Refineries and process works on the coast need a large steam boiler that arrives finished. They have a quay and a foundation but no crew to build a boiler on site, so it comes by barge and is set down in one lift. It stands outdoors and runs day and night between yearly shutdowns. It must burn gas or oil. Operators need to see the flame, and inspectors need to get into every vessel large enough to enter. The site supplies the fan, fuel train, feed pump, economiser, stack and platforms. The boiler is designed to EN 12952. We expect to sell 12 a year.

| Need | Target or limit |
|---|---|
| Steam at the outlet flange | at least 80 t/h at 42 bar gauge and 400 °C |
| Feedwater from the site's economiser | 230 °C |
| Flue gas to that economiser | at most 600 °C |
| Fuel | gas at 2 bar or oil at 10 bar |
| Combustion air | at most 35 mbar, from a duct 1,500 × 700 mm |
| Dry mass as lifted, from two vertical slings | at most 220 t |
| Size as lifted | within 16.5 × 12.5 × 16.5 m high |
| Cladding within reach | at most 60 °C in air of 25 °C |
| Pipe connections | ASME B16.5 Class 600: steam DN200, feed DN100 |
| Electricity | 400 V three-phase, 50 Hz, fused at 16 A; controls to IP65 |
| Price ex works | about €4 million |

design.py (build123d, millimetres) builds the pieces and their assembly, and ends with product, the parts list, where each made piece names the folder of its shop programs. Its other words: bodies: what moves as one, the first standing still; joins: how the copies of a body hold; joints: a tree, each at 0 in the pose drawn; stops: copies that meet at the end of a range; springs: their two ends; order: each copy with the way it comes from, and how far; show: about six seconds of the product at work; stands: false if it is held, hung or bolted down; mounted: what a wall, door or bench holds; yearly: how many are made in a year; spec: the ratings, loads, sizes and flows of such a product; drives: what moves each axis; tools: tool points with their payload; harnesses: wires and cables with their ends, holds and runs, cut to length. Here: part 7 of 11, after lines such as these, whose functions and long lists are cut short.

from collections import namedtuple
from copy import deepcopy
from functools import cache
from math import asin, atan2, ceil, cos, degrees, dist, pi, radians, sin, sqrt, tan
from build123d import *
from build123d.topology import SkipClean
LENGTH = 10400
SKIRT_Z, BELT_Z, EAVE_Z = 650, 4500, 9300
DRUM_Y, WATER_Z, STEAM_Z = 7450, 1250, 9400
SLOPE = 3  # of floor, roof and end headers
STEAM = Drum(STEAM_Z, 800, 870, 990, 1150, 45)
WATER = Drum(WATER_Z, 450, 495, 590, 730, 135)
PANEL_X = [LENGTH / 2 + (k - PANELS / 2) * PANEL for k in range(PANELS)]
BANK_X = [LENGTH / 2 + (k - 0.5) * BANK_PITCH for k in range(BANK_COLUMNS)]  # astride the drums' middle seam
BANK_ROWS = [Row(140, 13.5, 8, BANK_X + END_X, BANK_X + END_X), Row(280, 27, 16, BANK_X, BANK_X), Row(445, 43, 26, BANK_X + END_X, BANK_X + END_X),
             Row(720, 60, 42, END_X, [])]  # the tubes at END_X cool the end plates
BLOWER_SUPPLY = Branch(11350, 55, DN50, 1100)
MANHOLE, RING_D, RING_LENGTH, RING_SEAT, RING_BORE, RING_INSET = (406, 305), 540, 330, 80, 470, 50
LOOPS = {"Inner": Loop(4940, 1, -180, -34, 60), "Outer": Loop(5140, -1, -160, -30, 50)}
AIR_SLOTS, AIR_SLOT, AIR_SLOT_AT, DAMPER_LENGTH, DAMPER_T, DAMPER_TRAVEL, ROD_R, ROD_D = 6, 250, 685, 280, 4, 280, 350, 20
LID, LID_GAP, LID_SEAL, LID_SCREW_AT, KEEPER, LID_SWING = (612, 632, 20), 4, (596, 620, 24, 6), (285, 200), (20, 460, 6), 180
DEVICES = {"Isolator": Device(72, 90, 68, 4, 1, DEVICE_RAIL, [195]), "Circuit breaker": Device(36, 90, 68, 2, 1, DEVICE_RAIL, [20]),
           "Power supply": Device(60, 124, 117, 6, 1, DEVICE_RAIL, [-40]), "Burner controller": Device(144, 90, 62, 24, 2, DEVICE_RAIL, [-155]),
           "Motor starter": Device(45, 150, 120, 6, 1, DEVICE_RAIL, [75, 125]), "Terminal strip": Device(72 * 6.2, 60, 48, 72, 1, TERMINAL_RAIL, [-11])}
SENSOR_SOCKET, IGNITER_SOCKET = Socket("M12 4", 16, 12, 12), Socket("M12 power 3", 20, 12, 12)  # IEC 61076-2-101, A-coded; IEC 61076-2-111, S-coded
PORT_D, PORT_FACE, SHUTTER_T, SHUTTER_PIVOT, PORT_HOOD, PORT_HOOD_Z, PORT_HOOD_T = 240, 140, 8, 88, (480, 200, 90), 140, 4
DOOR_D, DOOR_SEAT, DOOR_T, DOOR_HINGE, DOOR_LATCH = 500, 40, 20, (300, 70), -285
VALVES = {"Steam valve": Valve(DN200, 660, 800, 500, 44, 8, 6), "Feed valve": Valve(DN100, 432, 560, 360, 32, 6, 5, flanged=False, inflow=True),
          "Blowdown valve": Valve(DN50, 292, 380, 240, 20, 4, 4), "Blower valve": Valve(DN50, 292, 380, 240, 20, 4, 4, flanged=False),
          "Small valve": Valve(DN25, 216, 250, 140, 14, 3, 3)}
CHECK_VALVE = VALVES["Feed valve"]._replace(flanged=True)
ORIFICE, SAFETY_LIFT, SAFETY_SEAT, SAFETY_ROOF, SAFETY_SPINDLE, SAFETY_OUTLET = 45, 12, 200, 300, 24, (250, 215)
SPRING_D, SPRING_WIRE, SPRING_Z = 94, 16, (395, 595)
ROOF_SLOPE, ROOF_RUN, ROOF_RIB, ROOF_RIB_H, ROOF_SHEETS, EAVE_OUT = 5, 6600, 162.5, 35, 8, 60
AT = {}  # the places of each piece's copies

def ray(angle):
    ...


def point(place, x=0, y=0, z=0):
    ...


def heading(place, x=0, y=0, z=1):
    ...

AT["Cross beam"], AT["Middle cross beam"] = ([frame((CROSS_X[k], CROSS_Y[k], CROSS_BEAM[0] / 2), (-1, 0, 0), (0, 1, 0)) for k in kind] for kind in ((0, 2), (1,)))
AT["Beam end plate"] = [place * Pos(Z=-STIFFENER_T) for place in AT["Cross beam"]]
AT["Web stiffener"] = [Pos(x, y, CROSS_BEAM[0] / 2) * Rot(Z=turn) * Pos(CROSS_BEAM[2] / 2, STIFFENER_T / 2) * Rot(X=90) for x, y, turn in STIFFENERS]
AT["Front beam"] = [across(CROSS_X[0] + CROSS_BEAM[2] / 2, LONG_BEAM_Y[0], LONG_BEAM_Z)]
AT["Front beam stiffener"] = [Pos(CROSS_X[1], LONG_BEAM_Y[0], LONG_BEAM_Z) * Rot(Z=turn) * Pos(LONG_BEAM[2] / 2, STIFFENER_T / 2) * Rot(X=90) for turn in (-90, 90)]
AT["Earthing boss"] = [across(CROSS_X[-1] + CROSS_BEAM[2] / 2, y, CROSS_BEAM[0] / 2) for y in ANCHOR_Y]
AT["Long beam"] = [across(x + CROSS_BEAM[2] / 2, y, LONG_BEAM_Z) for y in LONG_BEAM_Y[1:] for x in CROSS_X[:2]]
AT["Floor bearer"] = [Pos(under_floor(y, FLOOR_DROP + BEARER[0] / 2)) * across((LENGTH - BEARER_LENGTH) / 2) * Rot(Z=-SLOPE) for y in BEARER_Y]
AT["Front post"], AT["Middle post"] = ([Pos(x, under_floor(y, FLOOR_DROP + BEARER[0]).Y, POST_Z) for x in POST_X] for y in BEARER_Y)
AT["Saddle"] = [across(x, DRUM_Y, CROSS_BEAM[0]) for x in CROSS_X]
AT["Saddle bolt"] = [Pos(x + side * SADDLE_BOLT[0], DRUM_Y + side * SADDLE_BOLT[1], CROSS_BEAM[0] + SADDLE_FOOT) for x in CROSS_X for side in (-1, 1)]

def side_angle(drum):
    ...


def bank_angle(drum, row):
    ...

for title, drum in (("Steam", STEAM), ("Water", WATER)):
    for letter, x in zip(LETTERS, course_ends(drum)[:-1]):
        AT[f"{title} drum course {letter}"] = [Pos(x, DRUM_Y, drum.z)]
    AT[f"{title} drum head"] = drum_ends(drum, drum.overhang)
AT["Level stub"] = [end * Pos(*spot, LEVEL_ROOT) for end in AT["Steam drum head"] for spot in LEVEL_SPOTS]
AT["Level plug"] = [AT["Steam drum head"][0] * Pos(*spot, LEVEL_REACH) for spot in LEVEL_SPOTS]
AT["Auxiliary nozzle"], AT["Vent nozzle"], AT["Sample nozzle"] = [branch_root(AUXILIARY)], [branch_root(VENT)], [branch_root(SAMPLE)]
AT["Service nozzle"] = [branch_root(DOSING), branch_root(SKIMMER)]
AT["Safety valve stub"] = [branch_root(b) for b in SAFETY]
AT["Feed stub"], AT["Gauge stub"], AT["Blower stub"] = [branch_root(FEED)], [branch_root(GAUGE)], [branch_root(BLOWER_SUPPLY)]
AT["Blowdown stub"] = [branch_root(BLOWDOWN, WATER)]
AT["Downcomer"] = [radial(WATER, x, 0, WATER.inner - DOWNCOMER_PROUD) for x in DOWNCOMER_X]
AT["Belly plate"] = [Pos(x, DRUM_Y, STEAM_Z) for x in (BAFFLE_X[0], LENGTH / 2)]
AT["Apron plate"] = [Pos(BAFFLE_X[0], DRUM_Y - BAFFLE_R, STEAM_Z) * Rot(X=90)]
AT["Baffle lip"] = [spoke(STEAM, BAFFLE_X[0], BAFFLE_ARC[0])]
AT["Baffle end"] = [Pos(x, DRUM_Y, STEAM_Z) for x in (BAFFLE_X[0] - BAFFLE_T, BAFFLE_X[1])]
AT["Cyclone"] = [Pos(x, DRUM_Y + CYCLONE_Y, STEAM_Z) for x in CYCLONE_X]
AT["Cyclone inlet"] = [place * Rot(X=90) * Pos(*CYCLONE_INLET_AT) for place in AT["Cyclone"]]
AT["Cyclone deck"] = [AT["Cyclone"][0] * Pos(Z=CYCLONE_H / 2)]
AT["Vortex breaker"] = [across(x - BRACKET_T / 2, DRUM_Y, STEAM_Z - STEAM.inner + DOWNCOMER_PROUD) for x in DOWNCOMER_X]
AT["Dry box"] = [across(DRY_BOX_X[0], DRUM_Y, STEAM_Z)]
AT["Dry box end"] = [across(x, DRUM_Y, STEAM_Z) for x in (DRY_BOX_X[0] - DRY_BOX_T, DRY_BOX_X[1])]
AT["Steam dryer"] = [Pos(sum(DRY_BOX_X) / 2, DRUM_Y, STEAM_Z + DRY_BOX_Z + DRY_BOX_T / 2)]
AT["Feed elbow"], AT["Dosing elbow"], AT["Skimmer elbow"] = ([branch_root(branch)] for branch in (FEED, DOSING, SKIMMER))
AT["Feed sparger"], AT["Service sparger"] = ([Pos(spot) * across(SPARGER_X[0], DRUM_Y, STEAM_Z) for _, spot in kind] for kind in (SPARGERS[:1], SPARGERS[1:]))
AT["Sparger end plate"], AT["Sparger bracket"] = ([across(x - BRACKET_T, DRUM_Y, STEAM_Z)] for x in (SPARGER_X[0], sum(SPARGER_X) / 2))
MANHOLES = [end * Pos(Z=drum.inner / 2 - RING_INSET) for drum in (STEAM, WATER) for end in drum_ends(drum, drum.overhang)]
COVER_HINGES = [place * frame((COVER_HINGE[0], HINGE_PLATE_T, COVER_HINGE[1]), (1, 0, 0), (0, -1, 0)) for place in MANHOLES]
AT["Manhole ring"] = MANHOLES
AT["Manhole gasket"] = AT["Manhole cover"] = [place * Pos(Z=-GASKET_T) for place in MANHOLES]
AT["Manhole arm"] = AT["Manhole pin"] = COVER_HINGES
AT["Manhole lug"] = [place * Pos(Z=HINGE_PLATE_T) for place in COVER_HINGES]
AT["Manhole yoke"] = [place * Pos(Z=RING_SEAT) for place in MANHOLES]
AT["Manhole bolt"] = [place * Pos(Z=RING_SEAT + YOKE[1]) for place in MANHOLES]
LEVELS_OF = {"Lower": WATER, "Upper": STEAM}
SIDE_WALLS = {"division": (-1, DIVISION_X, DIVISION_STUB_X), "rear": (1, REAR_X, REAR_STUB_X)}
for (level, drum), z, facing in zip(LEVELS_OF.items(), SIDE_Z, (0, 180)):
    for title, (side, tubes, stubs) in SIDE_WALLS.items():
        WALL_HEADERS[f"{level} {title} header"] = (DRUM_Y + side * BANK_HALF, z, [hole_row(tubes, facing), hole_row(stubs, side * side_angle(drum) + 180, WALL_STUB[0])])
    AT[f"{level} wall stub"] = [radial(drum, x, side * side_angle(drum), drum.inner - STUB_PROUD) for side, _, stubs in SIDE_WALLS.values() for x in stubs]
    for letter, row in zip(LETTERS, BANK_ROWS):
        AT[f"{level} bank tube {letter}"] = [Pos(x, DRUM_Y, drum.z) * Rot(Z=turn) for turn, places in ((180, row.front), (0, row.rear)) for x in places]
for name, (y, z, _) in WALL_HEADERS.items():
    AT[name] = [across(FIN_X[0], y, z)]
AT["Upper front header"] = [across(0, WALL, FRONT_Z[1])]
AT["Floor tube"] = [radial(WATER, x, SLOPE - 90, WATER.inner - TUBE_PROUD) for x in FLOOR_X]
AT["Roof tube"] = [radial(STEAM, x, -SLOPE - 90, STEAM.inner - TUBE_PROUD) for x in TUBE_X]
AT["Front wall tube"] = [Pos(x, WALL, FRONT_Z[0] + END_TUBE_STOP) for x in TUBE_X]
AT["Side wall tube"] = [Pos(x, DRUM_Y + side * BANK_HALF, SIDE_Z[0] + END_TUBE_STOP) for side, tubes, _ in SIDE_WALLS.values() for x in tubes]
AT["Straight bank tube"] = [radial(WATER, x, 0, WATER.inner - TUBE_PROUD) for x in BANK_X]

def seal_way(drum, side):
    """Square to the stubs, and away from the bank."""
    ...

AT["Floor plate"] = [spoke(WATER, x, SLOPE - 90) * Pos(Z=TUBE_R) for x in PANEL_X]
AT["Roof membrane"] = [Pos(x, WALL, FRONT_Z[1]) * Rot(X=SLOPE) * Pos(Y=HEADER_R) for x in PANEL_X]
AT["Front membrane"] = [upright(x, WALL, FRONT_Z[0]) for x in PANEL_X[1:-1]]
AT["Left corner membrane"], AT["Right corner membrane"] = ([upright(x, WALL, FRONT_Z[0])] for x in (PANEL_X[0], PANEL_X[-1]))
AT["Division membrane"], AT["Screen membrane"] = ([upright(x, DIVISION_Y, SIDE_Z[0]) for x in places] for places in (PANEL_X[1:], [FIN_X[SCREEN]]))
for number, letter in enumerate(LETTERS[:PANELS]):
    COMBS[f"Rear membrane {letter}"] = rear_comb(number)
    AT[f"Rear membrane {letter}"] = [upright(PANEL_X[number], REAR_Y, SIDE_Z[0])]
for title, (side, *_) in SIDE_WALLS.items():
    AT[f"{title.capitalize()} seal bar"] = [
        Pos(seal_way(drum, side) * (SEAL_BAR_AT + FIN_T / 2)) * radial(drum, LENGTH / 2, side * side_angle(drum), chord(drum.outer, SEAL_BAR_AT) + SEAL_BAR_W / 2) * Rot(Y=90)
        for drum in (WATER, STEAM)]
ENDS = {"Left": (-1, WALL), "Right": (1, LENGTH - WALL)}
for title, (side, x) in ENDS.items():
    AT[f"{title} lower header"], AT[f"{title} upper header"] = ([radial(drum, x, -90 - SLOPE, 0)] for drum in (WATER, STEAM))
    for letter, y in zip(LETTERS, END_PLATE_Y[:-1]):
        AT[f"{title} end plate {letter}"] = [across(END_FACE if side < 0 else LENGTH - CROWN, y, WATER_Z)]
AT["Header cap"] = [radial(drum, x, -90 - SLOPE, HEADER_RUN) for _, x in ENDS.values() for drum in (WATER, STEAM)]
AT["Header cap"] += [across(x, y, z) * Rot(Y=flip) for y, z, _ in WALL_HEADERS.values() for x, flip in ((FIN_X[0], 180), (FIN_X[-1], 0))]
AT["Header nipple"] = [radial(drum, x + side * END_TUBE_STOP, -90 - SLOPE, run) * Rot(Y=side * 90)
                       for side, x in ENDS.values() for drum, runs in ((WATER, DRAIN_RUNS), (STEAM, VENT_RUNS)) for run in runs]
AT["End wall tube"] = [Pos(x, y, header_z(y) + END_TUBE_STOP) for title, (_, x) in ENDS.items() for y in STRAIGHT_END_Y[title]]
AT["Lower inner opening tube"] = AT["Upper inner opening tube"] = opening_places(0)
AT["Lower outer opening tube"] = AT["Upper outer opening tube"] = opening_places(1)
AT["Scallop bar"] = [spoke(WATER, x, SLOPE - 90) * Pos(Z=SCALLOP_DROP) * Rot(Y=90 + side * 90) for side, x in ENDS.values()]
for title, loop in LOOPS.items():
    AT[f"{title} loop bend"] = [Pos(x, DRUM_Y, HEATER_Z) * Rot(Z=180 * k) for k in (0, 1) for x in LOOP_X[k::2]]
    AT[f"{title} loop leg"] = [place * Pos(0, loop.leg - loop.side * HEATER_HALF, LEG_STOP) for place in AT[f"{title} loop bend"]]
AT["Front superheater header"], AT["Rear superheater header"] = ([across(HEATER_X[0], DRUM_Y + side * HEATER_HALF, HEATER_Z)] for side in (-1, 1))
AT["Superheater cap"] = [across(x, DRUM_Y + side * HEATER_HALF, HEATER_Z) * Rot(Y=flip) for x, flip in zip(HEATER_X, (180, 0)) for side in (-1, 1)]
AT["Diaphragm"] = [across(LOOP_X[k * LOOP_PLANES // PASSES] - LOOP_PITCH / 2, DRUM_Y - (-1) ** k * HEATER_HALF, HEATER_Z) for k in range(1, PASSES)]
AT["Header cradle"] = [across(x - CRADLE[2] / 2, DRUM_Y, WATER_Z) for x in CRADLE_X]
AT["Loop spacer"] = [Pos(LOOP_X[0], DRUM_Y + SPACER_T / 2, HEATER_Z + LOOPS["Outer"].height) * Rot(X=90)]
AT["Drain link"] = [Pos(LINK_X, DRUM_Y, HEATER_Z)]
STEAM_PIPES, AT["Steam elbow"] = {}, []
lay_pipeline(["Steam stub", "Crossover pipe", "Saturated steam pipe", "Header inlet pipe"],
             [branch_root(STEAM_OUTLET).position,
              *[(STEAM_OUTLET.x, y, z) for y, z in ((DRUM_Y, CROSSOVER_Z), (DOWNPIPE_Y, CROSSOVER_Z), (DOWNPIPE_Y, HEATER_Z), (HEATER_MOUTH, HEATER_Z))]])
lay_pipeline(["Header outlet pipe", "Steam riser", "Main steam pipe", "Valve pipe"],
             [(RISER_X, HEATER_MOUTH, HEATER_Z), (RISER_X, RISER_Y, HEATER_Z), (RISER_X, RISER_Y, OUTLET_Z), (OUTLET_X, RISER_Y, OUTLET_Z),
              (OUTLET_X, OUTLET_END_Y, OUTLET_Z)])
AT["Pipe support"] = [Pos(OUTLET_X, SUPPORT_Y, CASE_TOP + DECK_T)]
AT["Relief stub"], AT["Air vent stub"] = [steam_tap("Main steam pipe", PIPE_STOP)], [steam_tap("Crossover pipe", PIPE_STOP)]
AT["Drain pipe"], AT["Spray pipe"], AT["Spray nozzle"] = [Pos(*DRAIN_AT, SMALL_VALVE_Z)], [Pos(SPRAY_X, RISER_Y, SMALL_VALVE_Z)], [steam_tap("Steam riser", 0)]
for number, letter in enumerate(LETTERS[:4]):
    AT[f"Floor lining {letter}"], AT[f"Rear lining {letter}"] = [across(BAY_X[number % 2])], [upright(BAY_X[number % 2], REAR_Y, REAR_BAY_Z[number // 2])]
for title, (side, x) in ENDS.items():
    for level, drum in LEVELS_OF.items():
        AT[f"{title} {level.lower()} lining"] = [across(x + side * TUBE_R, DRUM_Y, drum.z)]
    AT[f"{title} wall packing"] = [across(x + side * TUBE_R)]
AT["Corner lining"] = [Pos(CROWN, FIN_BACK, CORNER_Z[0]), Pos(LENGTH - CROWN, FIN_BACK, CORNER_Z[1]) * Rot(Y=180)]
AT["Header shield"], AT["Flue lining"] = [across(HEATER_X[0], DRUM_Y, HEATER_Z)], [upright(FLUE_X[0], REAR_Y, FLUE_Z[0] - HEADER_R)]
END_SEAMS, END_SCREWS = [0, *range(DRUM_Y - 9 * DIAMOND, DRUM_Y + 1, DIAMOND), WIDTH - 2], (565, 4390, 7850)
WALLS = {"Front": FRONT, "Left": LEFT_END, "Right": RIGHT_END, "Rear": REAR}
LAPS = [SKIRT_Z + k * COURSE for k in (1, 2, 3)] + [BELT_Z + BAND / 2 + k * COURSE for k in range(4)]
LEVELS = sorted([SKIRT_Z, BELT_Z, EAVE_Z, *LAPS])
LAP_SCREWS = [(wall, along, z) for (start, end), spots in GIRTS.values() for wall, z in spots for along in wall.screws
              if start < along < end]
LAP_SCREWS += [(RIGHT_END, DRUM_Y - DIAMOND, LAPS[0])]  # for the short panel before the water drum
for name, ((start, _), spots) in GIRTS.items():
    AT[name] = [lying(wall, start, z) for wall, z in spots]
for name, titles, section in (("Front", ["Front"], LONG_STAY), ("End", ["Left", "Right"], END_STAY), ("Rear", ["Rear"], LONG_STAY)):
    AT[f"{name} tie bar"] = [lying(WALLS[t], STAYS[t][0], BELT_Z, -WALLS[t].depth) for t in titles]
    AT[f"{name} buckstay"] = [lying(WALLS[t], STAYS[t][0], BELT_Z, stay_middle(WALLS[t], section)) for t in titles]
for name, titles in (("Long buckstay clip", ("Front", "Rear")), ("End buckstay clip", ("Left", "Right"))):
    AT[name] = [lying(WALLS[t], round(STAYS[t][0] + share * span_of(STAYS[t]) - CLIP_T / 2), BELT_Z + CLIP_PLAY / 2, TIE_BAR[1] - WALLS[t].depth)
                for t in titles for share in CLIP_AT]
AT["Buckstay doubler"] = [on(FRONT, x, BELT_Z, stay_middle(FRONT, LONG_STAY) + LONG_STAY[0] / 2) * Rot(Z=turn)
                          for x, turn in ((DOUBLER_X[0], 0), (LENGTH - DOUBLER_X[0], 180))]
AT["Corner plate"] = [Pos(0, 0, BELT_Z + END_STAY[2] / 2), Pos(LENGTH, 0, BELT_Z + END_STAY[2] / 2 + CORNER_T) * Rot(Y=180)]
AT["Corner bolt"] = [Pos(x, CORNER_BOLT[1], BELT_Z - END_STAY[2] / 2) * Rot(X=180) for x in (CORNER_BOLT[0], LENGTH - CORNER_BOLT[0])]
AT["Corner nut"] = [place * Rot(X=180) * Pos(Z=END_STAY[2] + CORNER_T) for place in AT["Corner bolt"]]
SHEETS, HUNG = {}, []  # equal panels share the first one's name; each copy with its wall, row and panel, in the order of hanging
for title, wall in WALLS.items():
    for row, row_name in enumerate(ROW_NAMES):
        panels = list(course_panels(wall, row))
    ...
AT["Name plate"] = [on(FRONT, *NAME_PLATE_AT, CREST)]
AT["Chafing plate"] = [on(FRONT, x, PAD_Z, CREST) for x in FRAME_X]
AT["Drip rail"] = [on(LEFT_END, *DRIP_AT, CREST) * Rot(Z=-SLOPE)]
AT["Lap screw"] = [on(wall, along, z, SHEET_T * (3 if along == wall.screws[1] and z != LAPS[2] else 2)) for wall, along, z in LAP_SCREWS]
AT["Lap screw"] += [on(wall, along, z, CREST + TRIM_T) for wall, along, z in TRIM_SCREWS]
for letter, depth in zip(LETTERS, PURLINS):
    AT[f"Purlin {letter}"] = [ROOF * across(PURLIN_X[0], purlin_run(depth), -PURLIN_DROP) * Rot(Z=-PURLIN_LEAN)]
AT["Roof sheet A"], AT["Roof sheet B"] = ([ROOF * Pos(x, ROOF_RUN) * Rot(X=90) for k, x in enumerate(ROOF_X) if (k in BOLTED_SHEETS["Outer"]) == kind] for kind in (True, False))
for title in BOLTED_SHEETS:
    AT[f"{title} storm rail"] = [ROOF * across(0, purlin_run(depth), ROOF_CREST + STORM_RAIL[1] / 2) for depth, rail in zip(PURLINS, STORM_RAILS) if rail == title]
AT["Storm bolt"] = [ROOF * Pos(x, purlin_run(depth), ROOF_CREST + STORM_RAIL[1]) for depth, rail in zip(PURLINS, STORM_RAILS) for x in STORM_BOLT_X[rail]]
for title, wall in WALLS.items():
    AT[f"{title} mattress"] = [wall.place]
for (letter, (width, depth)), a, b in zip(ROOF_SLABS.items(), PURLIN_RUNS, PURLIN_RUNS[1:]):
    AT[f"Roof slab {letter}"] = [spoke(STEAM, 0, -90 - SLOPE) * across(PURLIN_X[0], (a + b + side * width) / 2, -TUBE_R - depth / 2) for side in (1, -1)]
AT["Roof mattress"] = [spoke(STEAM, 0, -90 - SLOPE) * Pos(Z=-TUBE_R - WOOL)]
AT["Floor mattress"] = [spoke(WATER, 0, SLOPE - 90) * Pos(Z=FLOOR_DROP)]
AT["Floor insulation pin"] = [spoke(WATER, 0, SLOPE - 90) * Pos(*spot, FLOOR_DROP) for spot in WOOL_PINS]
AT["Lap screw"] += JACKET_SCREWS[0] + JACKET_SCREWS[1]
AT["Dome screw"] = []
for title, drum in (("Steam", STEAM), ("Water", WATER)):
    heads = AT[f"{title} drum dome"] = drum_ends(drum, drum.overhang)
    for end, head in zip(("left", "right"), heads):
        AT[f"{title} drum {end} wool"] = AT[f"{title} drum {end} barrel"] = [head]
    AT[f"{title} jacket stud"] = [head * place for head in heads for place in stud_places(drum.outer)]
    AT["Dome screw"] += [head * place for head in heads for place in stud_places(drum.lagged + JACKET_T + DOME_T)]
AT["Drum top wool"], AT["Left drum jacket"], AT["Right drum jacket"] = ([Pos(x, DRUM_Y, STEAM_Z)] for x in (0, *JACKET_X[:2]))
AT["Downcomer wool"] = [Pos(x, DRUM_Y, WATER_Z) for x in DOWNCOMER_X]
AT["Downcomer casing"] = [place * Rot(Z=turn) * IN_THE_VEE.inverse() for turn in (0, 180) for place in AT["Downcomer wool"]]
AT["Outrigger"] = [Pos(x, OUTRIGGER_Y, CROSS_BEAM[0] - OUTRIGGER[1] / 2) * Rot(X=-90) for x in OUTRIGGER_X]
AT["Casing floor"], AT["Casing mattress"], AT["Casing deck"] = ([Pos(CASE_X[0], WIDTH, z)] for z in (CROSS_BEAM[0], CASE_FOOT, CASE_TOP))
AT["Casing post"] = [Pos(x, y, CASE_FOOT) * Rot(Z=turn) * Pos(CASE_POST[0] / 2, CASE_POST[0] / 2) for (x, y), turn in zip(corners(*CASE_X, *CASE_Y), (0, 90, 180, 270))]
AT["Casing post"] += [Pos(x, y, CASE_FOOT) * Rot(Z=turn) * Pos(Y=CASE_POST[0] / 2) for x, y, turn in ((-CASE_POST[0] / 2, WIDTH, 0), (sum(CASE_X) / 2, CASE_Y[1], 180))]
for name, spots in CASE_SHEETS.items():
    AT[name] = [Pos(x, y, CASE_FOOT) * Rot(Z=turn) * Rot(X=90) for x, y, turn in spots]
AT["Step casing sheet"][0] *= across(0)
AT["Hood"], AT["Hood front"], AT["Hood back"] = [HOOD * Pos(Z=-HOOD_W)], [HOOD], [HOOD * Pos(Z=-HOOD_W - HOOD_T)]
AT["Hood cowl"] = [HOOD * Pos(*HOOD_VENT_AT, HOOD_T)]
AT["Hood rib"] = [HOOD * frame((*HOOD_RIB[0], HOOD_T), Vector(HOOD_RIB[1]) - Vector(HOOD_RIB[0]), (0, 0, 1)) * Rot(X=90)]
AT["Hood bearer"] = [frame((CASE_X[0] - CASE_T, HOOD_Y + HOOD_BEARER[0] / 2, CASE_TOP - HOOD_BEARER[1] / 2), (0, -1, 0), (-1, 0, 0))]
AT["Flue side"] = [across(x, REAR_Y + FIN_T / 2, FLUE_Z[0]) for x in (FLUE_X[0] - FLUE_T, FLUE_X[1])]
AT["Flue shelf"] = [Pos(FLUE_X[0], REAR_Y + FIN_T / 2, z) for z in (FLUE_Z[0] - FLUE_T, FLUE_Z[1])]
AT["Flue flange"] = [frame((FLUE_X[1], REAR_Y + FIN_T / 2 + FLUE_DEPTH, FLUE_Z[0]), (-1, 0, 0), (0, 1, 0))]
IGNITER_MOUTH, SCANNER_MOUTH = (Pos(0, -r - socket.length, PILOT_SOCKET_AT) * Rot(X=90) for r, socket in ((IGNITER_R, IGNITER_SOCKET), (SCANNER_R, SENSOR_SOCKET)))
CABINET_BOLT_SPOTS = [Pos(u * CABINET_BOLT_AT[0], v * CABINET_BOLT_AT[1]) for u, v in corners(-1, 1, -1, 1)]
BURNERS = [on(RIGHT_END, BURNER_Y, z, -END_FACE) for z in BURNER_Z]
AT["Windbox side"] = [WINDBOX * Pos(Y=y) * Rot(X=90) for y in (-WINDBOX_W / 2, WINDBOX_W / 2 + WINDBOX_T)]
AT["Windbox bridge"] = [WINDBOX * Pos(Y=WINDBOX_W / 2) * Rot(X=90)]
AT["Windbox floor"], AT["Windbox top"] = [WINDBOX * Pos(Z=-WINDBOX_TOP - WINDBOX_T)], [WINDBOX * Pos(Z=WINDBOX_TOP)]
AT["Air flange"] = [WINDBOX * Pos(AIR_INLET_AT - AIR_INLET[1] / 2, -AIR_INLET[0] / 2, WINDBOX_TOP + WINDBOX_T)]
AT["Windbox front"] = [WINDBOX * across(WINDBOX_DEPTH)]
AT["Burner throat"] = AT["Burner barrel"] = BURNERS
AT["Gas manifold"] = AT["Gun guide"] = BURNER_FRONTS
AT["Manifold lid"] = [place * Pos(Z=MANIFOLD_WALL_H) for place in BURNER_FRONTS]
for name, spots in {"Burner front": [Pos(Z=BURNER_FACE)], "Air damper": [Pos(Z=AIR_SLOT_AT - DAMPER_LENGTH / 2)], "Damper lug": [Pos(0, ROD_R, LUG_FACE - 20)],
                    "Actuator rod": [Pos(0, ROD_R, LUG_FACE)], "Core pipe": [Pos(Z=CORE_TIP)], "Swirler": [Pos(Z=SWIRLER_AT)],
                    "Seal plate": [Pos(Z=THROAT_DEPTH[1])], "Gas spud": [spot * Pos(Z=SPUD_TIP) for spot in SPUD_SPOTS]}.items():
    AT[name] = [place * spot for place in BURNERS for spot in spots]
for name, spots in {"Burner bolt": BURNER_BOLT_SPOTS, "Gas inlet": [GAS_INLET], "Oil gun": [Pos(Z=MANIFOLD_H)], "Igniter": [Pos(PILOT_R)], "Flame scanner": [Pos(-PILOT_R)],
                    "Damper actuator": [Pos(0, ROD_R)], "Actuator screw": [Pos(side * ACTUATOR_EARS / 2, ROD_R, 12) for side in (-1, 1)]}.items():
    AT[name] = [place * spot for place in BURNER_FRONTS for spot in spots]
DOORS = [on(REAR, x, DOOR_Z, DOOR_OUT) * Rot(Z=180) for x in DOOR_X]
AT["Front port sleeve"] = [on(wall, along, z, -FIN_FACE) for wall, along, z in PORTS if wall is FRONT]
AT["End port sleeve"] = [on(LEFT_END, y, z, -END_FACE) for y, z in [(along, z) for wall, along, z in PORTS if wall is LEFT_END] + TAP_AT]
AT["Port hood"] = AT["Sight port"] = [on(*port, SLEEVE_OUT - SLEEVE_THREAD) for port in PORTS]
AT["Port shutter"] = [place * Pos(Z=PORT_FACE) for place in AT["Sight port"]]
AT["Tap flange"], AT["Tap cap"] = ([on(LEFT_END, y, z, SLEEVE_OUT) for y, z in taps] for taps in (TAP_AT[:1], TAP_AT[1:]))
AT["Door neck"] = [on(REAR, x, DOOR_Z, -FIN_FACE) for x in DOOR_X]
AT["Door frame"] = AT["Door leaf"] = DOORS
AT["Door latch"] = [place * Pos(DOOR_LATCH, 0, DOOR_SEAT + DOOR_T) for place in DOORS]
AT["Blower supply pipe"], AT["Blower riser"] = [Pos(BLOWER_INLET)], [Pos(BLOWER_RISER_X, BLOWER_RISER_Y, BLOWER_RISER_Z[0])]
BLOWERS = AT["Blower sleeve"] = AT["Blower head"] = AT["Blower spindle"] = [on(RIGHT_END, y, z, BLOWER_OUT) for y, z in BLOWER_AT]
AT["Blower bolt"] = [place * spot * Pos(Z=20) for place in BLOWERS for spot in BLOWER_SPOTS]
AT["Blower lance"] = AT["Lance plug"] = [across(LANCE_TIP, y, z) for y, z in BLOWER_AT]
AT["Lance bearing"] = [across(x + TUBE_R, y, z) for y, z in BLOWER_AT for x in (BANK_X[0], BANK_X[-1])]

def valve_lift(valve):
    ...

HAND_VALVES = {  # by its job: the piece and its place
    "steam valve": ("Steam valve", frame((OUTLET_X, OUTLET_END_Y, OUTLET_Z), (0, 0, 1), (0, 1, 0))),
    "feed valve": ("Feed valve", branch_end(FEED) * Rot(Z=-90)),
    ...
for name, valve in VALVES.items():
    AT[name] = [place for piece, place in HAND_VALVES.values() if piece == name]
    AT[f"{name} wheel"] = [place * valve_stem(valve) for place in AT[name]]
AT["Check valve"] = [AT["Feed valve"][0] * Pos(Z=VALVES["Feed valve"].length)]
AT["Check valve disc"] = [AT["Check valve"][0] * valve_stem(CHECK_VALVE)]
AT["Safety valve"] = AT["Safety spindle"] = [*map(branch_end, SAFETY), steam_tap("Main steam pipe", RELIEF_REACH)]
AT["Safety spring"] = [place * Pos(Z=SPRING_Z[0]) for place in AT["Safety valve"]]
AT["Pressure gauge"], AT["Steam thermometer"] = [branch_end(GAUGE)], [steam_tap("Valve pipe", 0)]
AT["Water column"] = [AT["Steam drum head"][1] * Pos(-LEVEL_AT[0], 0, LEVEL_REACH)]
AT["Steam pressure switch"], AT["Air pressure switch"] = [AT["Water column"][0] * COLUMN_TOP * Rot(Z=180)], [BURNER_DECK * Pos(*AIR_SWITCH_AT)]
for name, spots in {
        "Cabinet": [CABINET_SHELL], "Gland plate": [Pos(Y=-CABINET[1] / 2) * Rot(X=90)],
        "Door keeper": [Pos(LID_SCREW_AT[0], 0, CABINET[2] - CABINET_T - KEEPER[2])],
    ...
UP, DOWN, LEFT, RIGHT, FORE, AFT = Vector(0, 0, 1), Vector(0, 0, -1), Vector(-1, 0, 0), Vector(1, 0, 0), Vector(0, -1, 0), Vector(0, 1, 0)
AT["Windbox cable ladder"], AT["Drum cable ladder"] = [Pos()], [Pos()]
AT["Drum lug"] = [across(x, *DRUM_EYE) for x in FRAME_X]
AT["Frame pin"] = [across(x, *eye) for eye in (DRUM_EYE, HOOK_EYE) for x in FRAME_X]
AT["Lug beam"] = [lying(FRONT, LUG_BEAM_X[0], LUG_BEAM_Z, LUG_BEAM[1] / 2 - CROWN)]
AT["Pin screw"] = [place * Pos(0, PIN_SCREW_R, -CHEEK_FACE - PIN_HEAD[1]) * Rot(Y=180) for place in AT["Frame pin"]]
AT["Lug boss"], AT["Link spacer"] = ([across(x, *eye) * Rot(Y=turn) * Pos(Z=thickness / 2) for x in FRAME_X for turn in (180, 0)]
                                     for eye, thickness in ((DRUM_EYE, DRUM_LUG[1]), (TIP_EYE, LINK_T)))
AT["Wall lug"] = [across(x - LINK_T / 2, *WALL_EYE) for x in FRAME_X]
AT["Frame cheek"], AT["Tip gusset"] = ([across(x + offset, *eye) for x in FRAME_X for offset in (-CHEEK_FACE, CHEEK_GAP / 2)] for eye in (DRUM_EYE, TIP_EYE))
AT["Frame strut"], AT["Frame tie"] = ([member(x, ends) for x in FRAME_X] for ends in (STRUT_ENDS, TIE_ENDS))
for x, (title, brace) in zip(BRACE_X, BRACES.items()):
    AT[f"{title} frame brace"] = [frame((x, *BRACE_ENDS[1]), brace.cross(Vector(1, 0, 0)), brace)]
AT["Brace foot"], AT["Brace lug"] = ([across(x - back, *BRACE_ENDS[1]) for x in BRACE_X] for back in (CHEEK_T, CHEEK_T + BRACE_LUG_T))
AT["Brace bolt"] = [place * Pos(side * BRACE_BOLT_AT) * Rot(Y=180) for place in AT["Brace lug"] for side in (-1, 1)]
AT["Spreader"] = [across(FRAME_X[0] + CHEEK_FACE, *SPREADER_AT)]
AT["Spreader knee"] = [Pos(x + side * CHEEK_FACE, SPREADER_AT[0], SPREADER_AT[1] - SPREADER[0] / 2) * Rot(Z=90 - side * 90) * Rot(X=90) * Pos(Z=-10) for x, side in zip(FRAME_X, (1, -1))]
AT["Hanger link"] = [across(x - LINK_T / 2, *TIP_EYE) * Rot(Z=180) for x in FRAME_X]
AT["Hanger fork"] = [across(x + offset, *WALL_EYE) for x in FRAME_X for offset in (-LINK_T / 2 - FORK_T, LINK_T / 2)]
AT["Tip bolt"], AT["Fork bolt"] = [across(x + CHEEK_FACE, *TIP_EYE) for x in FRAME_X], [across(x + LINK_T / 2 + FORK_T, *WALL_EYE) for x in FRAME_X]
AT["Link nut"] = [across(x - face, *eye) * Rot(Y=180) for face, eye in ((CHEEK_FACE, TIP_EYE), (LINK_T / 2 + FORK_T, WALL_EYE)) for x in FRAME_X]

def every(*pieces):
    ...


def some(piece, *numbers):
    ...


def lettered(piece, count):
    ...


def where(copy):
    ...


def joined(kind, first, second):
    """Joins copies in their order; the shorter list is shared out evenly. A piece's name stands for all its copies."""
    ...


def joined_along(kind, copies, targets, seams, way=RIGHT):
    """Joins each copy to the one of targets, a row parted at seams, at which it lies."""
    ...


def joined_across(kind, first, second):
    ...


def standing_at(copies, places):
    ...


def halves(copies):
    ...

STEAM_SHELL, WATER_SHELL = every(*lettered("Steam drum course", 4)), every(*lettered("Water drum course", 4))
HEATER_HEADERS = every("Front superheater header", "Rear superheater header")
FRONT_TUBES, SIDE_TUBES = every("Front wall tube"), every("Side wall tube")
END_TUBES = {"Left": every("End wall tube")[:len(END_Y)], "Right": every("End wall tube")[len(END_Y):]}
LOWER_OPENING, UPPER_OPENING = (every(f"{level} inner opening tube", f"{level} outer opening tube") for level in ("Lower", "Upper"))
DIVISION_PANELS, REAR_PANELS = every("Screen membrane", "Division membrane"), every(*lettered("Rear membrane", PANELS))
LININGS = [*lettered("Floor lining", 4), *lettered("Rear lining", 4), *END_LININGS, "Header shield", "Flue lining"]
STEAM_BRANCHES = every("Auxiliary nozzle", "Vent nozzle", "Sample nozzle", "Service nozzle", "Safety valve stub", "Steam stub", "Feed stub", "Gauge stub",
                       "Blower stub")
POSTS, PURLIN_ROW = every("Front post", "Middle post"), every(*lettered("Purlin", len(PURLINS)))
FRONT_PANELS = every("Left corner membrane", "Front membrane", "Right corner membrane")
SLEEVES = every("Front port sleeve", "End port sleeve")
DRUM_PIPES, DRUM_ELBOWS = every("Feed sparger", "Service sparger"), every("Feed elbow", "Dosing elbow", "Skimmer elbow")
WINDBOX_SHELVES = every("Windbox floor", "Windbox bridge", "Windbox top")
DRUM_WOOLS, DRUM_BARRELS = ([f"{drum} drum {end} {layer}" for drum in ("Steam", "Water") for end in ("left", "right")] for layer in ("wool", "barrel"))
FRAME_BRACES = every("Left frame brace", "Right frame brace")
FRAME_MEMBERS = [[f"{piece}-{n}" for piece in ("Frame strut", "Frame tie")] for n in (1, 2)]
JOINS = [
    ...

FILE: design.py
    *joined_along("weld", every("Door neck"), REAR_PANELS, PANEL_X[1:]), *joined("weld", "Door frame", "Door neck"),
    *joined("weld", "Blower sleeve", "Right end plate C"), *joined("weld", "Lance plug", "Blower lance"),
    *[join for row in "BC" for join in joined("weld", "Lance bearing", standing_at(
        [tube for level in LEVELS_OF for tube in halves(every(f"{level} bank tube {row}"))[1]], (BANK_X[0], BANK_X[-1])))],
    *joined("weld", every("Steam valve", "Feed valve", "Check valve", "Blowdown valve", "Safety valve", "Pressure gauge"),
            every("Valve pipe", "Feed stub", "Feed valve", "Blowdown stub", "Blower riser", "Safety valve stub", "Relief stub", "Gauge stub")),
    *joined("weld", "Water column", some("Level stub", 3, 4)), *joined("weld", "Level plug", some("Level stub", 1, 2)),
    *joined("weld", every("Relief stub", "Steam thermometer", "Air vent stub", "Spray nozzle", "Spray pipe", "Drain pipe"),
            every("Main steam pipe", "Valve pipe", "Crossover pipe", "Steam riser", "Spray nozzle", "Header outlet pipe")),
    *joined("weld", "Small valve", every("Drain pipe", "Spray pipe", "Air vent stub")),
    *joined("weld", "Blower supply pipe", every("Blower stub", "Blower valve")), *joined("weld", "Blower riser", every("Blower valve", "Blower head")),
    # cabinet: its floor is seam-welded; keeper, hinge and rails are spot-welded
    *joined("weld", every("Gland plate", "Door keeper", "Fixed hinge leaf"), "Cabinet"), *joined("weld", "Moving hinge leaf", "Cabinet door"),
    *joined("weld", "Earth stud", every("Cabinet door", "Cabinet", "Gland plate")),
    *joined("weld", "Mounting rail", "Mounting plate"), *joined("glue", "Wiring duct", "Mounting plate"), *joined("glue", "Cabinet gasket", "Cabinet door"),
    *joined_along("snap", every(*DEVICES), every("Mounting rail"), [BELT_Z], UP),
    # their welds also earth the ladders
    *joined("weld", "Windbox cable ladder", ["Windbox front-1", "Windbox side-2", "End buckstay-2"]), *joined("weld", "Drum cable ladder", "Water column"),
    *joined("weld", "Earthing boss", ["Cross beam-2"]),
    # lifting frame
    *[join for members, cheeks in zip(FRAME_MEMBERS, halves(every("Frame cheek"))) for join in joined_across("weld", members, cheeks)],
    *[join for members, gussets in zip(FRAME_MEMBERS, halves(every("Tip gusset"))) for join in joined_across("weld", members, gussets)],
    *joined("weld", FRAME_BRACES, some("Frame cheek", 1, 3)), *joined("weld", "Brace foot", FRAME_BRACES),
    *joined("weld", "Hanger fork", "Hanger link"), *joined("weld", "Link spacer", "Hanger link"),
    *joined("weld", "Spreader", some("Frame cheek", 2, 3) + every("Spreader knee")), *joined("weld", "Spreader knee", some("Frame cheek", 2, 3)),
]


# ---------------------------------------------------------------- Order of assembly

def put(copies, *moves):
    """A step; the moves lead from the copies' place outward."""
    step = {"put": every(copies) if isinstance(copies, str) else copies}
    if len(moves) == 1:
        return {**step, "from": list(moves[0].normalized()), "travel": round(moves[0].length)}
    return {**step, "path": [list(move) for move in moves]} if moves else step


def in_turn(copies, *moves):
    return [put([copy], *moves) for copy in (every(copies) if isinstance(copies, str) else copies)]


def own_axis(copy):
    piece, _, number = copy.rpartition("-")
    return Vector(heading(AT[piece][int(number) - 1]))


def along_axis(copies, travel):
    """Copies come in along their own Z; those that point the same way share a step."""
    ways = {}
    for copy in every(copies) if isinstance(copies, str) else copies:
        ways.setdefault(tuple(own_axis(copy)), []).append(copy)
    return [put(alike, Vector(way) * travel) for way, alike in ways.items()]


def group(name, steps, *moves):
    return [{"group": name, "steps": steps}, put([f"@{name}"], *moves)]


def head_steps(head, n):
    out = own_axis(head)
    return group(f"head {n}", [
        put([head]), put(some("Manhole ring", n), out * 400), put(some("Manhole lug", n), -out * 500),
        *group(f"cover {n}", [put(some("Manhole cover", n)), put(some("Manhole arm", n), -out * 100), put(some("Manhole gasket", n), out * 50)], -out * 500),
        put(some("Manhole pin", n), UP * 60, -out * 500)], out * 500)


def internals_steps():
    """Built aside, and slid into the open shell."""
    return [
        *group("separators", [put(["Belly plate-1"]), put(["Belly plate-2"], RIGHT * 300), put(every("Baffle lip", "Apron plate"), UP * 300),
                              put("Baffle end", DOWN * 900), put("Cyclone inlet", AFT * 300, UP * 900), put("Cyclone", AFT * 300, UP * 900),
                              put("Cyclone deck", UP * 900)], LEFT * 11600),
        *group("dryer", [put("Dry box"), put(every("Steam dryer", "Dry box end"), UP * 500)], DOWN * 40, LEFT * 4900),
        *group("spargers", [put("Sparger bracket"), put(DRUM_PIPES, RIGHT * 5000), put("Sparger end plate", LEFT * 100), put(DRUM_ELBOWS, ray(100) * 400)],
               FORE * 150, RIGHT * 11100)]


def end_wall_steps(end, n):
    downhill = ray(-90 - SLOPE)
    opening = [put(LOWER_OPENING, UP * 60, RIGHT * 800), put(UPPER_OPENING, RIGHT * 800)] if end == "Right" else []
    return group(f"{end.lower()} wall", [
        put(f"{end} lower header"), *opening, put(END_TUBES[end], UP * 8200), put(f"{end} upper header", UP * 300),
        put(some("Header cap", 2 * n - 1, 2 * n), downhill * 100), *along_axis(halves(every("Header nipple"))[n - 1], 100),
        put(some("Scallop bar", n), LEFT * ENDS[end][0] * 400), put(f"{end} end plate A", downhill * 3200), put(f"{end} end plate B", -downhill * 4400)],
        downhill * 1100, RIGHT * ENDS[end][0] * 1500)


def bank_steps(level):
    """A drum gets its halves of the bank, row by row from the middle, and then the headers of the division and rear wall."""
    drum, n, steps = LEVELS_OF[level], list(LEVELS_OF).index(level) + 1, []
    for piece, row in zip(lettered(f"{level} bank tube", len(BANK_ROWS)), BANK_ROWS):
        sides = every(piece)[:len(row.front)], every(piece)[len(row.front):]
        steps += [put(tubes, ray(side * bank_angle(drum, row)) * 600) for side, tubes in zip((-1, 1), sides) if tubes]
    steps += [put(halves(every("Lance bearing"))[n - 1], AFT * 600), *along_axis(f"{level} wall stub", 400)]
    for title, (side, *_) in SIDE_WALLS.items():
        steps.append(put(f"{level} {title} header", ray(side * side_angle(drum)) * 400))
        if side < 0 or drum is WATER:  # the upper rear bar follows the membranes
            steps.append(put([f"{title.capitalize()} seal bar-{n}"], seal_way(drum, side) * 100, AFT * side * 400))
    caps = every("Header cap")[4 * n + 2:4 * n + 6]
    return steps + [put(pair, AFT * side * 400) for side, pair in zip((-1, 1), halves(caps))]


def superheater_steps():
    """Built and pressure-tested aside; the inner loops go in first."""
    inner, outer = ([put(f"{title} loop leg", UP * 5600),
                     *[put(tubes, ray(turn * loop.lean) * 60, UP * 5600) for turn, tubes in zip((1, -1), halves(every(f"{title} loop bend")))]]
                    for title, loop in LOOPS.items())
    return group("superheater", [
        put("Drain link"), put(HEATER_HEADERS, UP * 300), put(some("Diaphragm", 1, 2), LEFT * 1700), put(["Diaphragm-3"], RIGHT * 1100),
        *along_axis("Superheater cap", 100), put(every("Header inlet pipe", "Header outlet pipe"), AFT * 300), *inner, put("Loop spacer", UP * 300), *outer], UP * 1500)


def buckstay_steps(stay, kind, number, out):
    """The clips are threaded onto the beam before it is hung on the wall."""
    clips = halves(every(f"{kind} buckstay clip"))[number]
    return group(f"{kind.lower()} stay {number + 1}", [put([stay]), *in_turn(clips, own_axis(stay) * LENGTH)], out * 900)


def laid(how, *pieces):
    return [{"put": [copy], "in_place": how} for copy in every(*pieces)]


def units(pieces, travel):
    """The parts of each bought unit come in together, along the first one's Z."""
    return [put([f"{piece}-{k + 1}" for piece in pieces], own_axis(copy) * travel) for k, copy in enumerate(every(pieces[0]))]


def sheet_step(copy, wall, row, panel):
    """Strips are tucked in behind the buckstays; end sheets are slid in behind the downcomers."""
    out, at_end = Vector(heading(wall.place)), wall.seams is END_SEAMS
    moves = {LAPS[0]: [out * 180, UP * 60], LAPS[2]: [out * 40, DOWN * 170], BELT_Z: [out * 10, UP * 170]}.get(LEVELS[row], [out * 180] * at_end)
    return put([copy], *moves, (AFT if min(map(abs, panel.seams)) == DRUM_Y else FORE) * 9000 if at_end else out * 900)

def burner_steps(n):
    def own(*pieces):
        return [copy for piece in pieces for copy in halves(every(piece))[n - 1]]
    return group(f"burner {n}", [
        put(own("Burner front")), put(own("Gas spud"), LEFT * 100), put(own("Core pipe"), LEFT * 1200), put(own("Swirler"), LEFT * 400),
        put(own("Burner barrel"), LEFT * 1200), put(own("Air damper"), LEFT * 900), put(own("Damper lug"), UP * 200),
        put(own("Gun guide"), RIGHT * 100), put(own("Gas manifold"), RIGHT * 300), put(own("Manifold lid"), RIGHT * 100),
        put(own("Gas inlet"), DOWN * 400), put(own("Damper actuator", "Actuator rod"), RIGHT * 700),
        put(own("Actuator screw"), RIGHT * 60, UP * 200), put(own("Oil gun", "Igniter", "Flame scanner"), RIGHT * 1700)], RIGHT * 1800)


def blower_steps(n):
    return group(f"blower {n}", [put([f"Blower head-{n}", f"Blower spindle-{n}"]), put([f"Blower lance-{n}"], LEFT * 200),
                                 put([f"Lance plug-{n}"], LEFT * 100)], RIGHT * 8500)


def cabinet_steps():
    """The plate is wired on the bench, and bolted on with the box."""
    return [
        *group("cabinet box", [put("Cabinet"), put("Door keeper", DOWN * 600), put(["Earth stud-2"], RIGHT * 300), put("Gland plate", DOWN * 100),
                               put([*every("Cable gland"), "Earth stud-3"], DOWN * 50)], RIGHT * 600),
        *group("wired plate", [put("Mounting plate"), put(every("Mounting rail", "Wiring duct"), RIGHT * 100), put(every(*DEVICES), RIGHT * 100)], RIGHT * 600),
        put([*every("Cabinet bolt")[:len(CABINET_BOLT_SPOTS)], "Air pressure switch-1"], RIGHT * 600)]


def cabinet_door_steps():
    """The door follows the field cables; its gasket is foamed in once the hinge is welded."""
    return [
        *group("hinged door", [put("Cabinet door"), put(every("Moving hinge leaf", "Fixed hinge leaf"), FORE * 100),
                               put("Stop button", RIGHT * 50), put(["Stop contact-1", "Earth stud-1"], LEFT * 50)], RIGHT * 600),
        *laid("poured", "Cabinet gasket"), put(every("Cabinet bolt")[len(CABINET_BOLT_SPOTS):], RIGHT * 50)]


def valve_step(name, n, *moves):
    return put([f"{name}-{n}", f"{name} wheel-{n}"], *moves)


def frame_side_steps(n):
    first, second = 2 * n - 1, 2 * n
    return [put(FRAME_MEMBERS[n - 1], RIGHT * 400), put(some("Tip gusset", first), FORE * 1400),
            put([f"Frame cheek-{second}", f"Tip gusset-{second}"], RIGHT * 400),
            put(FRAME_BRACES[n - 1:n], AFT * 1500), put(some("Brace foot", n), AFT * 600)]


ORDER = [
    # base and pressure parts
    put("Middle cross beam"), put(some("Long beam", 1, 3), LEFT * 300), put(some("Long beam", 2, 4), RIGHT * 300),
    *group("front beam", [put("Front beam"), put(["Front beam stiffener-1"], FORE * 300), put(["Front beam stiffener-2"], AFT * 300)], FORE * 400),
    put(["Cross beam-1"], LEFT * 300), put(["Cross beam-2"], RIGHT * 300), put("Beam end plate", FORE * 100),
    put(every("Web stiffener")[3:], LEFT * 300), put(some("Web stiffener", 1, 2, 3) + every("Earthing boss"), RIGHT * 300),
    put(POSTS + every("Saddle", "Outrigger"), UP * 300), put(every("Floor bearer", "Saddle bolt"), UP * 900),
    *group("water drum", [
        put(WATER_SHELL[:1]), *in_turn(WATER_SHELL[1:], RIGHT * 300), *along_axis("Blowdown stub", 200),
        *head_steps("Water drum head-1", 3), *head_steps("Water drum head-2", 4), *along_axis("Water jacket stud", 100)], UP * 1000),
    put(every("Downcomer", "Straight bank tube", "Header cradle"), UP * 400), put("Vortex breaker", UP * 400),
    *bank_steps("Lower"), *superheater_steps(), put(SIDE_TUBES, UP * 300),
    *in_turn("Floor plate", ray(SLOPE - 90) * 7000), *along_axis("Floor tube", 7000), put("Front header", ray(SLOPE - 90) * 300), put(FRONT_TUBES, UP * 300),
    put(every("Left end plate C", "Right end plate C"), UP * 500),
    *group("steam drum", [
        put(STEAM_SHELL[:1]), *in_turn(STEAM_SHELL[1:], RIGHT * 300), *along_axis(STEAM_BRANCHES, 300), put(every("Drum lug", "Brace lug"), UP * 600),
        *along_axis("Lug boss", 100), *internals_steps(),
        *head_steps("Steam drum head-1", 1), *head_steps("Steam drum head-2", 2), *along_axis(every("Level stub", "Steam jacket stud"), 500),
        *bank_steps("Upper"), *along_axis("Roof tube", 1000), put("Upper front header", ray(-90 - SLOPE) * 300), *in_turn("Roof membrane", ray(-SLOPE) * 1000)], UP * 4500),
    *in_turn(DIVISION_PANELS, FORE * 900, RIGHT * 10000), *in_turn(every("Front membrane"), FORE * 400), *in_turn(REAR_PANELS, AFT * 1200),
    put(["Rear seal bar-2"], seal_way(STEAM, 1) * 100, AFT * 400),
    put(some("Steam elbow", 3, 4), AFT * 400), put("Steam riser", AFT * 400), put("Spray nozzle", RIGHT * 300), put("Spray pipe", AFT * 400), put("Drain pipe", DOWN * 100),
    *end_wall_steps("Left", 1), *end_wall_steps("Right", 2), put(some("Header cap", 5, 6), FORE * 400),
    put("Corner lining", ray(-90 - SLOPE) * 400), put(FRONT_PANELS[::3], ray(-90 - SLOPE) * 400),
    # what is welded to the walls
    *along_axis(SLEEVES + every("Door neck"), 400), put("Blower sleeve", RIGHT * 50, AFT * 1500),
    put(every("Lug beam", "Front tie bar", "Front girt"), FORE * 400), put("Wall lug", FORE * 400),
    put(every("Rear tie bar", "Rear girt", "Flue girt", "Flue side"), AFT * 400),
    put("Flue shelf", AFT * 800), put(PURLIN_ROW, UP * 1500),
    put(["End tie bar-1", *every("End girt")[:len(LAPS)]], FORE * 8200),
    put(["End tie bar-2", *every("End girt")[len(LAPS):], *every("Short windbox girt")], FORE * 8200), put("Long windbox girt", AFT * 4200),
    *buckstay_steps("Front buckstay-1", "Long", 0, FORE), *buckstay_steps("Rear buckstay-1", "Long", 1, AFT),
    *buckstay_steps("End buckstay-1", "End", 0, LEFT), *buckstay_steps("End buckstay-2", "End", 1, RIGHT),
    # after the pressure test: linings, insulation and cladding
    *laid("poured", *LININGS), *laid("tied", *[f"{end} wall packing" for end in ENDS], *[f"{title} mattress" for title in WALLS]),
    *in_turn(every("Roof slab A", "Roof slab B", "Roof mattress"), ray(-SLOPE) * 1500),
    *along_axis("Floor insulation pin", 200), *laid("tied", "Floor mattress"),
    *laid("wound", "Drum top wool", *DRUM_WOOLS, *DRUM_BARRELS, "Left drum jacket", "Right drum jacket"),
    *[sheet_step(*sheet) for sheet in HUNG], *along_axis(every("Lap screw")[:len(LAP_SCREWS)], 60),
    *in_turn(sorted(every("Roof sheet A", "Roof sheet B"), key=lambda sheet: -where(sheet).X), ray(-ROOF_SLOPE) * 1500),
    put(every("Outer storm rail", "Middle storm rail"), ray(-ROOF_SLOPE) * 1500), *along_axis("Storm bolt", 200), *laid("wound", "Downcomer wool"),
    put(["Downcomer casing-3"], AFT * 410, LEFT * 2000), put(["Downcomer casing-1"], LEFT * 2000),
    put(["Downcomer casing-2"], FORE * 410, RIGHT * 2000), put(["Downcomer casing-4"], RIGHT * 2000),
    *along_axis(every("Steam drum dome", "Water drum dome"), 1000), *along_axis("Dome screw", 60),
    *along_axis(every("Name plate", "Chafing plate", "Drip rail", "Buckstay doubler", "Flue flange", "Port hood"), 300),
    put("Drum cable ladder", RIGHT * 3000),
    *along_axis(every("Lap screw")[len(LAP_SCREWS):], 100),
    put("Corner plate", UP * 170, FORE * 900), *along_axis(every("Corner bolt", "Corner nut"), 200),
    # header casing
    put("Casing floor", AFT * 1600), valve_step("Small valve", 1, DOWN * 200), valve_step("Small valve", 2, DOWN * 200),
    put("Casing post", AFT * 1600), *laid("tied", "Casing mattress"), *in_turn(["Step casing sheet-1", "Side casing sheet-1"], LEFT * 900),
    *in_turn(["Side casing sheet-2", *every("Back casing sheet")], AFT * 1600), put("Casing deck", UP * 30, AFT * 1600), put("Hood bearer", LEFT * 900),
    put(every("Saturated steam pipe", "Pipe support"), UP * 8000), put(some("Steam elbow", 1, 2, 5), UP * 2500), put(every("Crossover pipe", "Main steam pipe"), UP * 2500),
    put(["Steam elbow-6"], UP * 2500), put("Valve pipe", AFT * 400), put(every("Relief stub", "Air vent stub"), UP * 100),
    *group("pipe hood", [put("Hood"), put("Hood back", AFT * 100), put("Hood front", FORE * 100)], UP * 2500), put("Hood rib", LEFT * 900), put("Hood cowl", LEFT * 900),
    # firing and fittings
    *group("windbox", [put(["Windbox side-1"]), put(WINDBOX_SHELVES, AFT * 100), put("Seal plate", AFT * 1900),
                       put(["Windbox side-2"], AFT * 100), put("Air flange", UP * 100)], RIGHT * 900),
    put("Burner throat", RIGHT * 1500), put("Windbox front", RIGHT * 300), put("Windbox cable ladder", DOWN * 160, RIGHT * 2500),
    *burner_steps(1), *burner_steps(2), put("Burner bolt", RIGHT * 600),
    *cabinet_steps(), *blower_steps(1), *blower_steps(2),
    put(some("Blower bolt", 1, 2, 5, 6), RIGHT * 45, UP * 150, AFT * 1500), put(some("Blower bolt", 3, 4, 7, 8), RIGHT * 42, DOWN * 500, AFT * 1500),
    *units(["Sight port", "Port shutter"], 300), *along_axis(every("Tap flange", "Tap cap"), 100), *units(["Door frame", "Door leaf", "Door latch"], 400),
    *units(["Steam valve", "Steam valve wheel"], 300), *units(["Feed valve", "Feed valve wheel"], 300), *units(["Check valve", "Check valve disc"], 300),
    put("Blower riser", AFT * 300), valve_step("Blower valve", 1, AFT * 600), put("Blower supply pipe", ray(BLOWER_SUPPLY.angle) * 100, RIGHT * 2500),
    valve_step("Blowdown valve", 1, RIGHT * 1200), valve_step("Blowdown valve", 2, DOWN * 300), valve_step("Small valve", 3, UP * 300),
    *units(["Safety valve", "Safety spindle", "Safety spring"], 400), *along_axis(every("Pressure gauge", "Water column"), 400),
    *along_axis(every("Steam pressure switch", "Steam thermometer", "Level plug"), 200), *along_axis("Manhole yoke", 300), *along_axis("Manhole bolt", 400),
    *cabinet_door_steps(),
    # lifting frame
    *group("lifting frame", [put(["Frame cheek-1"]), *frame_side_steps(1), put("Spreader", RIGHT * 400), put(["Frame cheek-3"], RIGHT * 400),
                             put("Spreader knee", FORE * 6500), *frame_side_steps(2)], UP * 1200),
    put("Frame pin", LEFT * 500), put("Pin screw", LEFT * 100), *along_axis("Brace bolt", 100),
    *[step for n, forks in enumerate(halves(every("Hanger fork")), 1)
      for step in group(f"hanger {n}", [put(some("Hanger link", n)), put(forks + some("Link spacer", 2 * n - 1, 2 * n), FORE * 300)], FORE * 400)],
    put(every("Tip bolt", "Fork bolt"), RIGHT * 400), put("Link nut", LEFT * 100),
]


# ---------------------------------------------------------------- What moves

BODIES, JOINTS, STOPS, DRIVES, SPRINGS, OPEN = {"boiler": []}, [], [], [], [], {}
DAMPERS, LANCES = ["lower damper", "upper damper"], ["lower soot blower", "upper soot blower"]
SHUTTER_SWING, DOOR_SWING, LATCH_TURN, BOLT_TURNS, LID_SCREW_TURNS = 110, 100, 90, 12, 11
COVER_STOPS = [(172, head) for head in every("Steam drum head")] + [(116, course) for course in WATER_SHELL[::3]]


def moving(name, pieces, n, kind, place, carrier="boiler", **more):
    """A body of the nth copies of these pieces, on a joint along Z of place."""
    BODIES[name] = [f"{piece}-{n}" for piece in pieces]
    JOINTS.append({"name": name, "type": kind, "on": carrier, "moves": name, "at": point(place), "axis": heading(place), **more})


for n, (name, place) in enumerate(zip(DAMPERS, BURNERS), 1):
    moving(name, ["Air damper", "Damper lug", "Actuator rod"], n, "slide", place * Pos(Z=AIR_SLOT_AT), range=[0, DAMPER_TRAVEL])
    DRIVES.append({"joint": name, "by": [f"Damper actuator-{n}", f"Actuator rod-{n}"], "rated": 2500, "peak": 3500, "speed": 10, "brake": True})
for n, (name, place) in enumerate(zip(LANCES, BLOWERS), 1):
    moving(name, ["Blower spindle", "Blower lance", "Lance plug"], n, "hinge", place)
    DRIVES.append({"joint": name, "by": [f"Blower head-{n}", f"Blower spindle-{n}"], "rated": 250, "peak": 400, "speed": 15, "brake": True})
for n, place in enumerate(AT["Port shutter"], 1):
    moving(f"shutter {n}", ["Port shutter"], n, "hinge", place * Pos(Y=SHUTTER_PIVOT), range=[-SHUTTER_SWING, SHUTTER_SWING], holds_by="hand")
for n, (place, hinge, (swing, stop)) in enumerate(zip(MANHOLES, COVER_HINGES, COVER_STOPS), 1):
    cover, bolt, yoke = (f"manhole {part} {n}" for part in ("cover", "bolt", "yoke"))
    moving(cover, ["Manhole cover", "Manhole arm", "Manhole gasket"], n, "hinge", hinge, range=[0, swing], after={bolt: 360 * BOLT_TURNS}, holds_by="hand")
    STOPS.append({"joint": cover, "at": swing, "between": [f"Manhole cover-{n}", stop]})
    moving(bolt, ["Manhole bolt"], n, "screw", place, cover, pitch=3.5, range=[0, 360 * BOLT_TURNS], comes_out=True)
    moving(yoke, ["Manhole yoke"], n, "slide", place * Pos(Z=RING_SEAT), range=[0, RING_LENGTH], after={bolt: 360 * BOLT_TURNS}, loose=True)

for n, place in enumerate(DOORS, 1):
    moving(f"door latch {n}", ["Door latch"], n, "hinge", place * Pos(DOOR_LATCH, 0, DOOR_SEAT + DOOR_T), range=[0, LATCH_TURN],
           holds_by=[f"Door latch-{n}", f"Door frame-{n}"])
    moving(f"door {n}", ["Door leaf"], n, "hinge", place * Pos(DOOR_HINGE[0], 0, DOOR_HINGE[1]) * Rot(X=-90), range=[0, DOOR_SWING],
           after={f"door latch {n}": LATCH_TURN}, holds_by="hand")
LID_SCREWS = dict.fromkeys(("cabinet screw 1", "cabinet screw 2"), 360 * LID_SCREW_TURNS)
moving("cabinet door", ["Cabinet door", "Cabinet gasket", "Moving hinge leaf", "Stop button", "Stop contact", "Earth stud"], 1, "hinge",
       AT["Fixed hinge leaf"][0] * Rot(X=180), range=[0, LID_SWING], after=LID_SCREWS, holds_by="hand")
for n, name in enumerate(LID_SCREWS, len(CABINET_BOLT_SPOTS) + 1):
    moving(name, ["Cabinet bolt"], n, "screw", AT["Cabinet bolt"][n - 1], pitch=1.25, range=[0, LID_SCREWS[name]], comes_out=True)


def closing(name, body, disc, n, kind, travel, **more):
    """A valve's disc, from its seat to its stop."""
    OPEN[name] = travel
    moving(name, [disc], n, kind, AT[disc][n - 1], range=[0, travel], **more)
    STOPS.extend({"joint": name, "at": end, "between": [f"{disc}-{n}", f"{body}-{n}"]} for end in (0, travel))


for piece, valve in VALVES.items():
    for n, name in enumerate([job for job in HAND_VALVES if HAND_VALVES[job][0] == piece], 1):
        closing(name, piece, f"{piece} wheel", n, "screw", 360 * valve.turns, pitch=valve.pitch)
closing("check valve", "Check valve", "Check valve disc", 1, "slide", valve_lift(CHECK_VALVE), holds_by="load")
for n, place in enumerate(AT["Safety valve"], 1):
    closing(f"safety valve {n}", "Safety valve", "Safety spindle", n, "slide", SAFETY_LIFT, holds_by="load")
    SPRINGS.append({"copy": f"Safety spring-{n}", "from": ["boiler", point(place, z=SPRING_Z[1])], "to": [f"safety valve {n}", point(place, z=SPRING_Z[0])]})


# ---------------------------------------------------------------- Wiring
# Field cables are bought with their plugs; the free end goes through its gland, where the screen ends, to the lower clamps of the terminal strip.

HARNESSES, IGNITER_AMPS, BLOWER_AMPS, DAMPER_AMPS = [], 0.65, 0.6, 3.75
Core = namedtuple("Core", "net pin colour amps")  # in the order of the terminals; pin: of the plug
Cable = namedtuple("Cable", "kind d cores unit socket mouth", defaults=(None, None, None))


def sensor_cable(unit, mouth, main, second, amps):
    """Pins and colours to IEC 60947-5-2."""
    cores = [Core("+24V SENSORS", 1, "brown", amps), Core("0V", 3, "blue", amps), Core(main, 4, "black", 0.02), Core(second, 2, "white", 0.02)]
    return Cable("4x0.75 screened silicone cable", 9.8, cores, unit, SENSOR_SOCKET, mouth)


def scanner_cable(n):
    return sensor_cable(f"Flame scanner-{n}", SCANNER_MOUTH, f"FLAME {n}", f"STRENGTH {n}", 0.25)
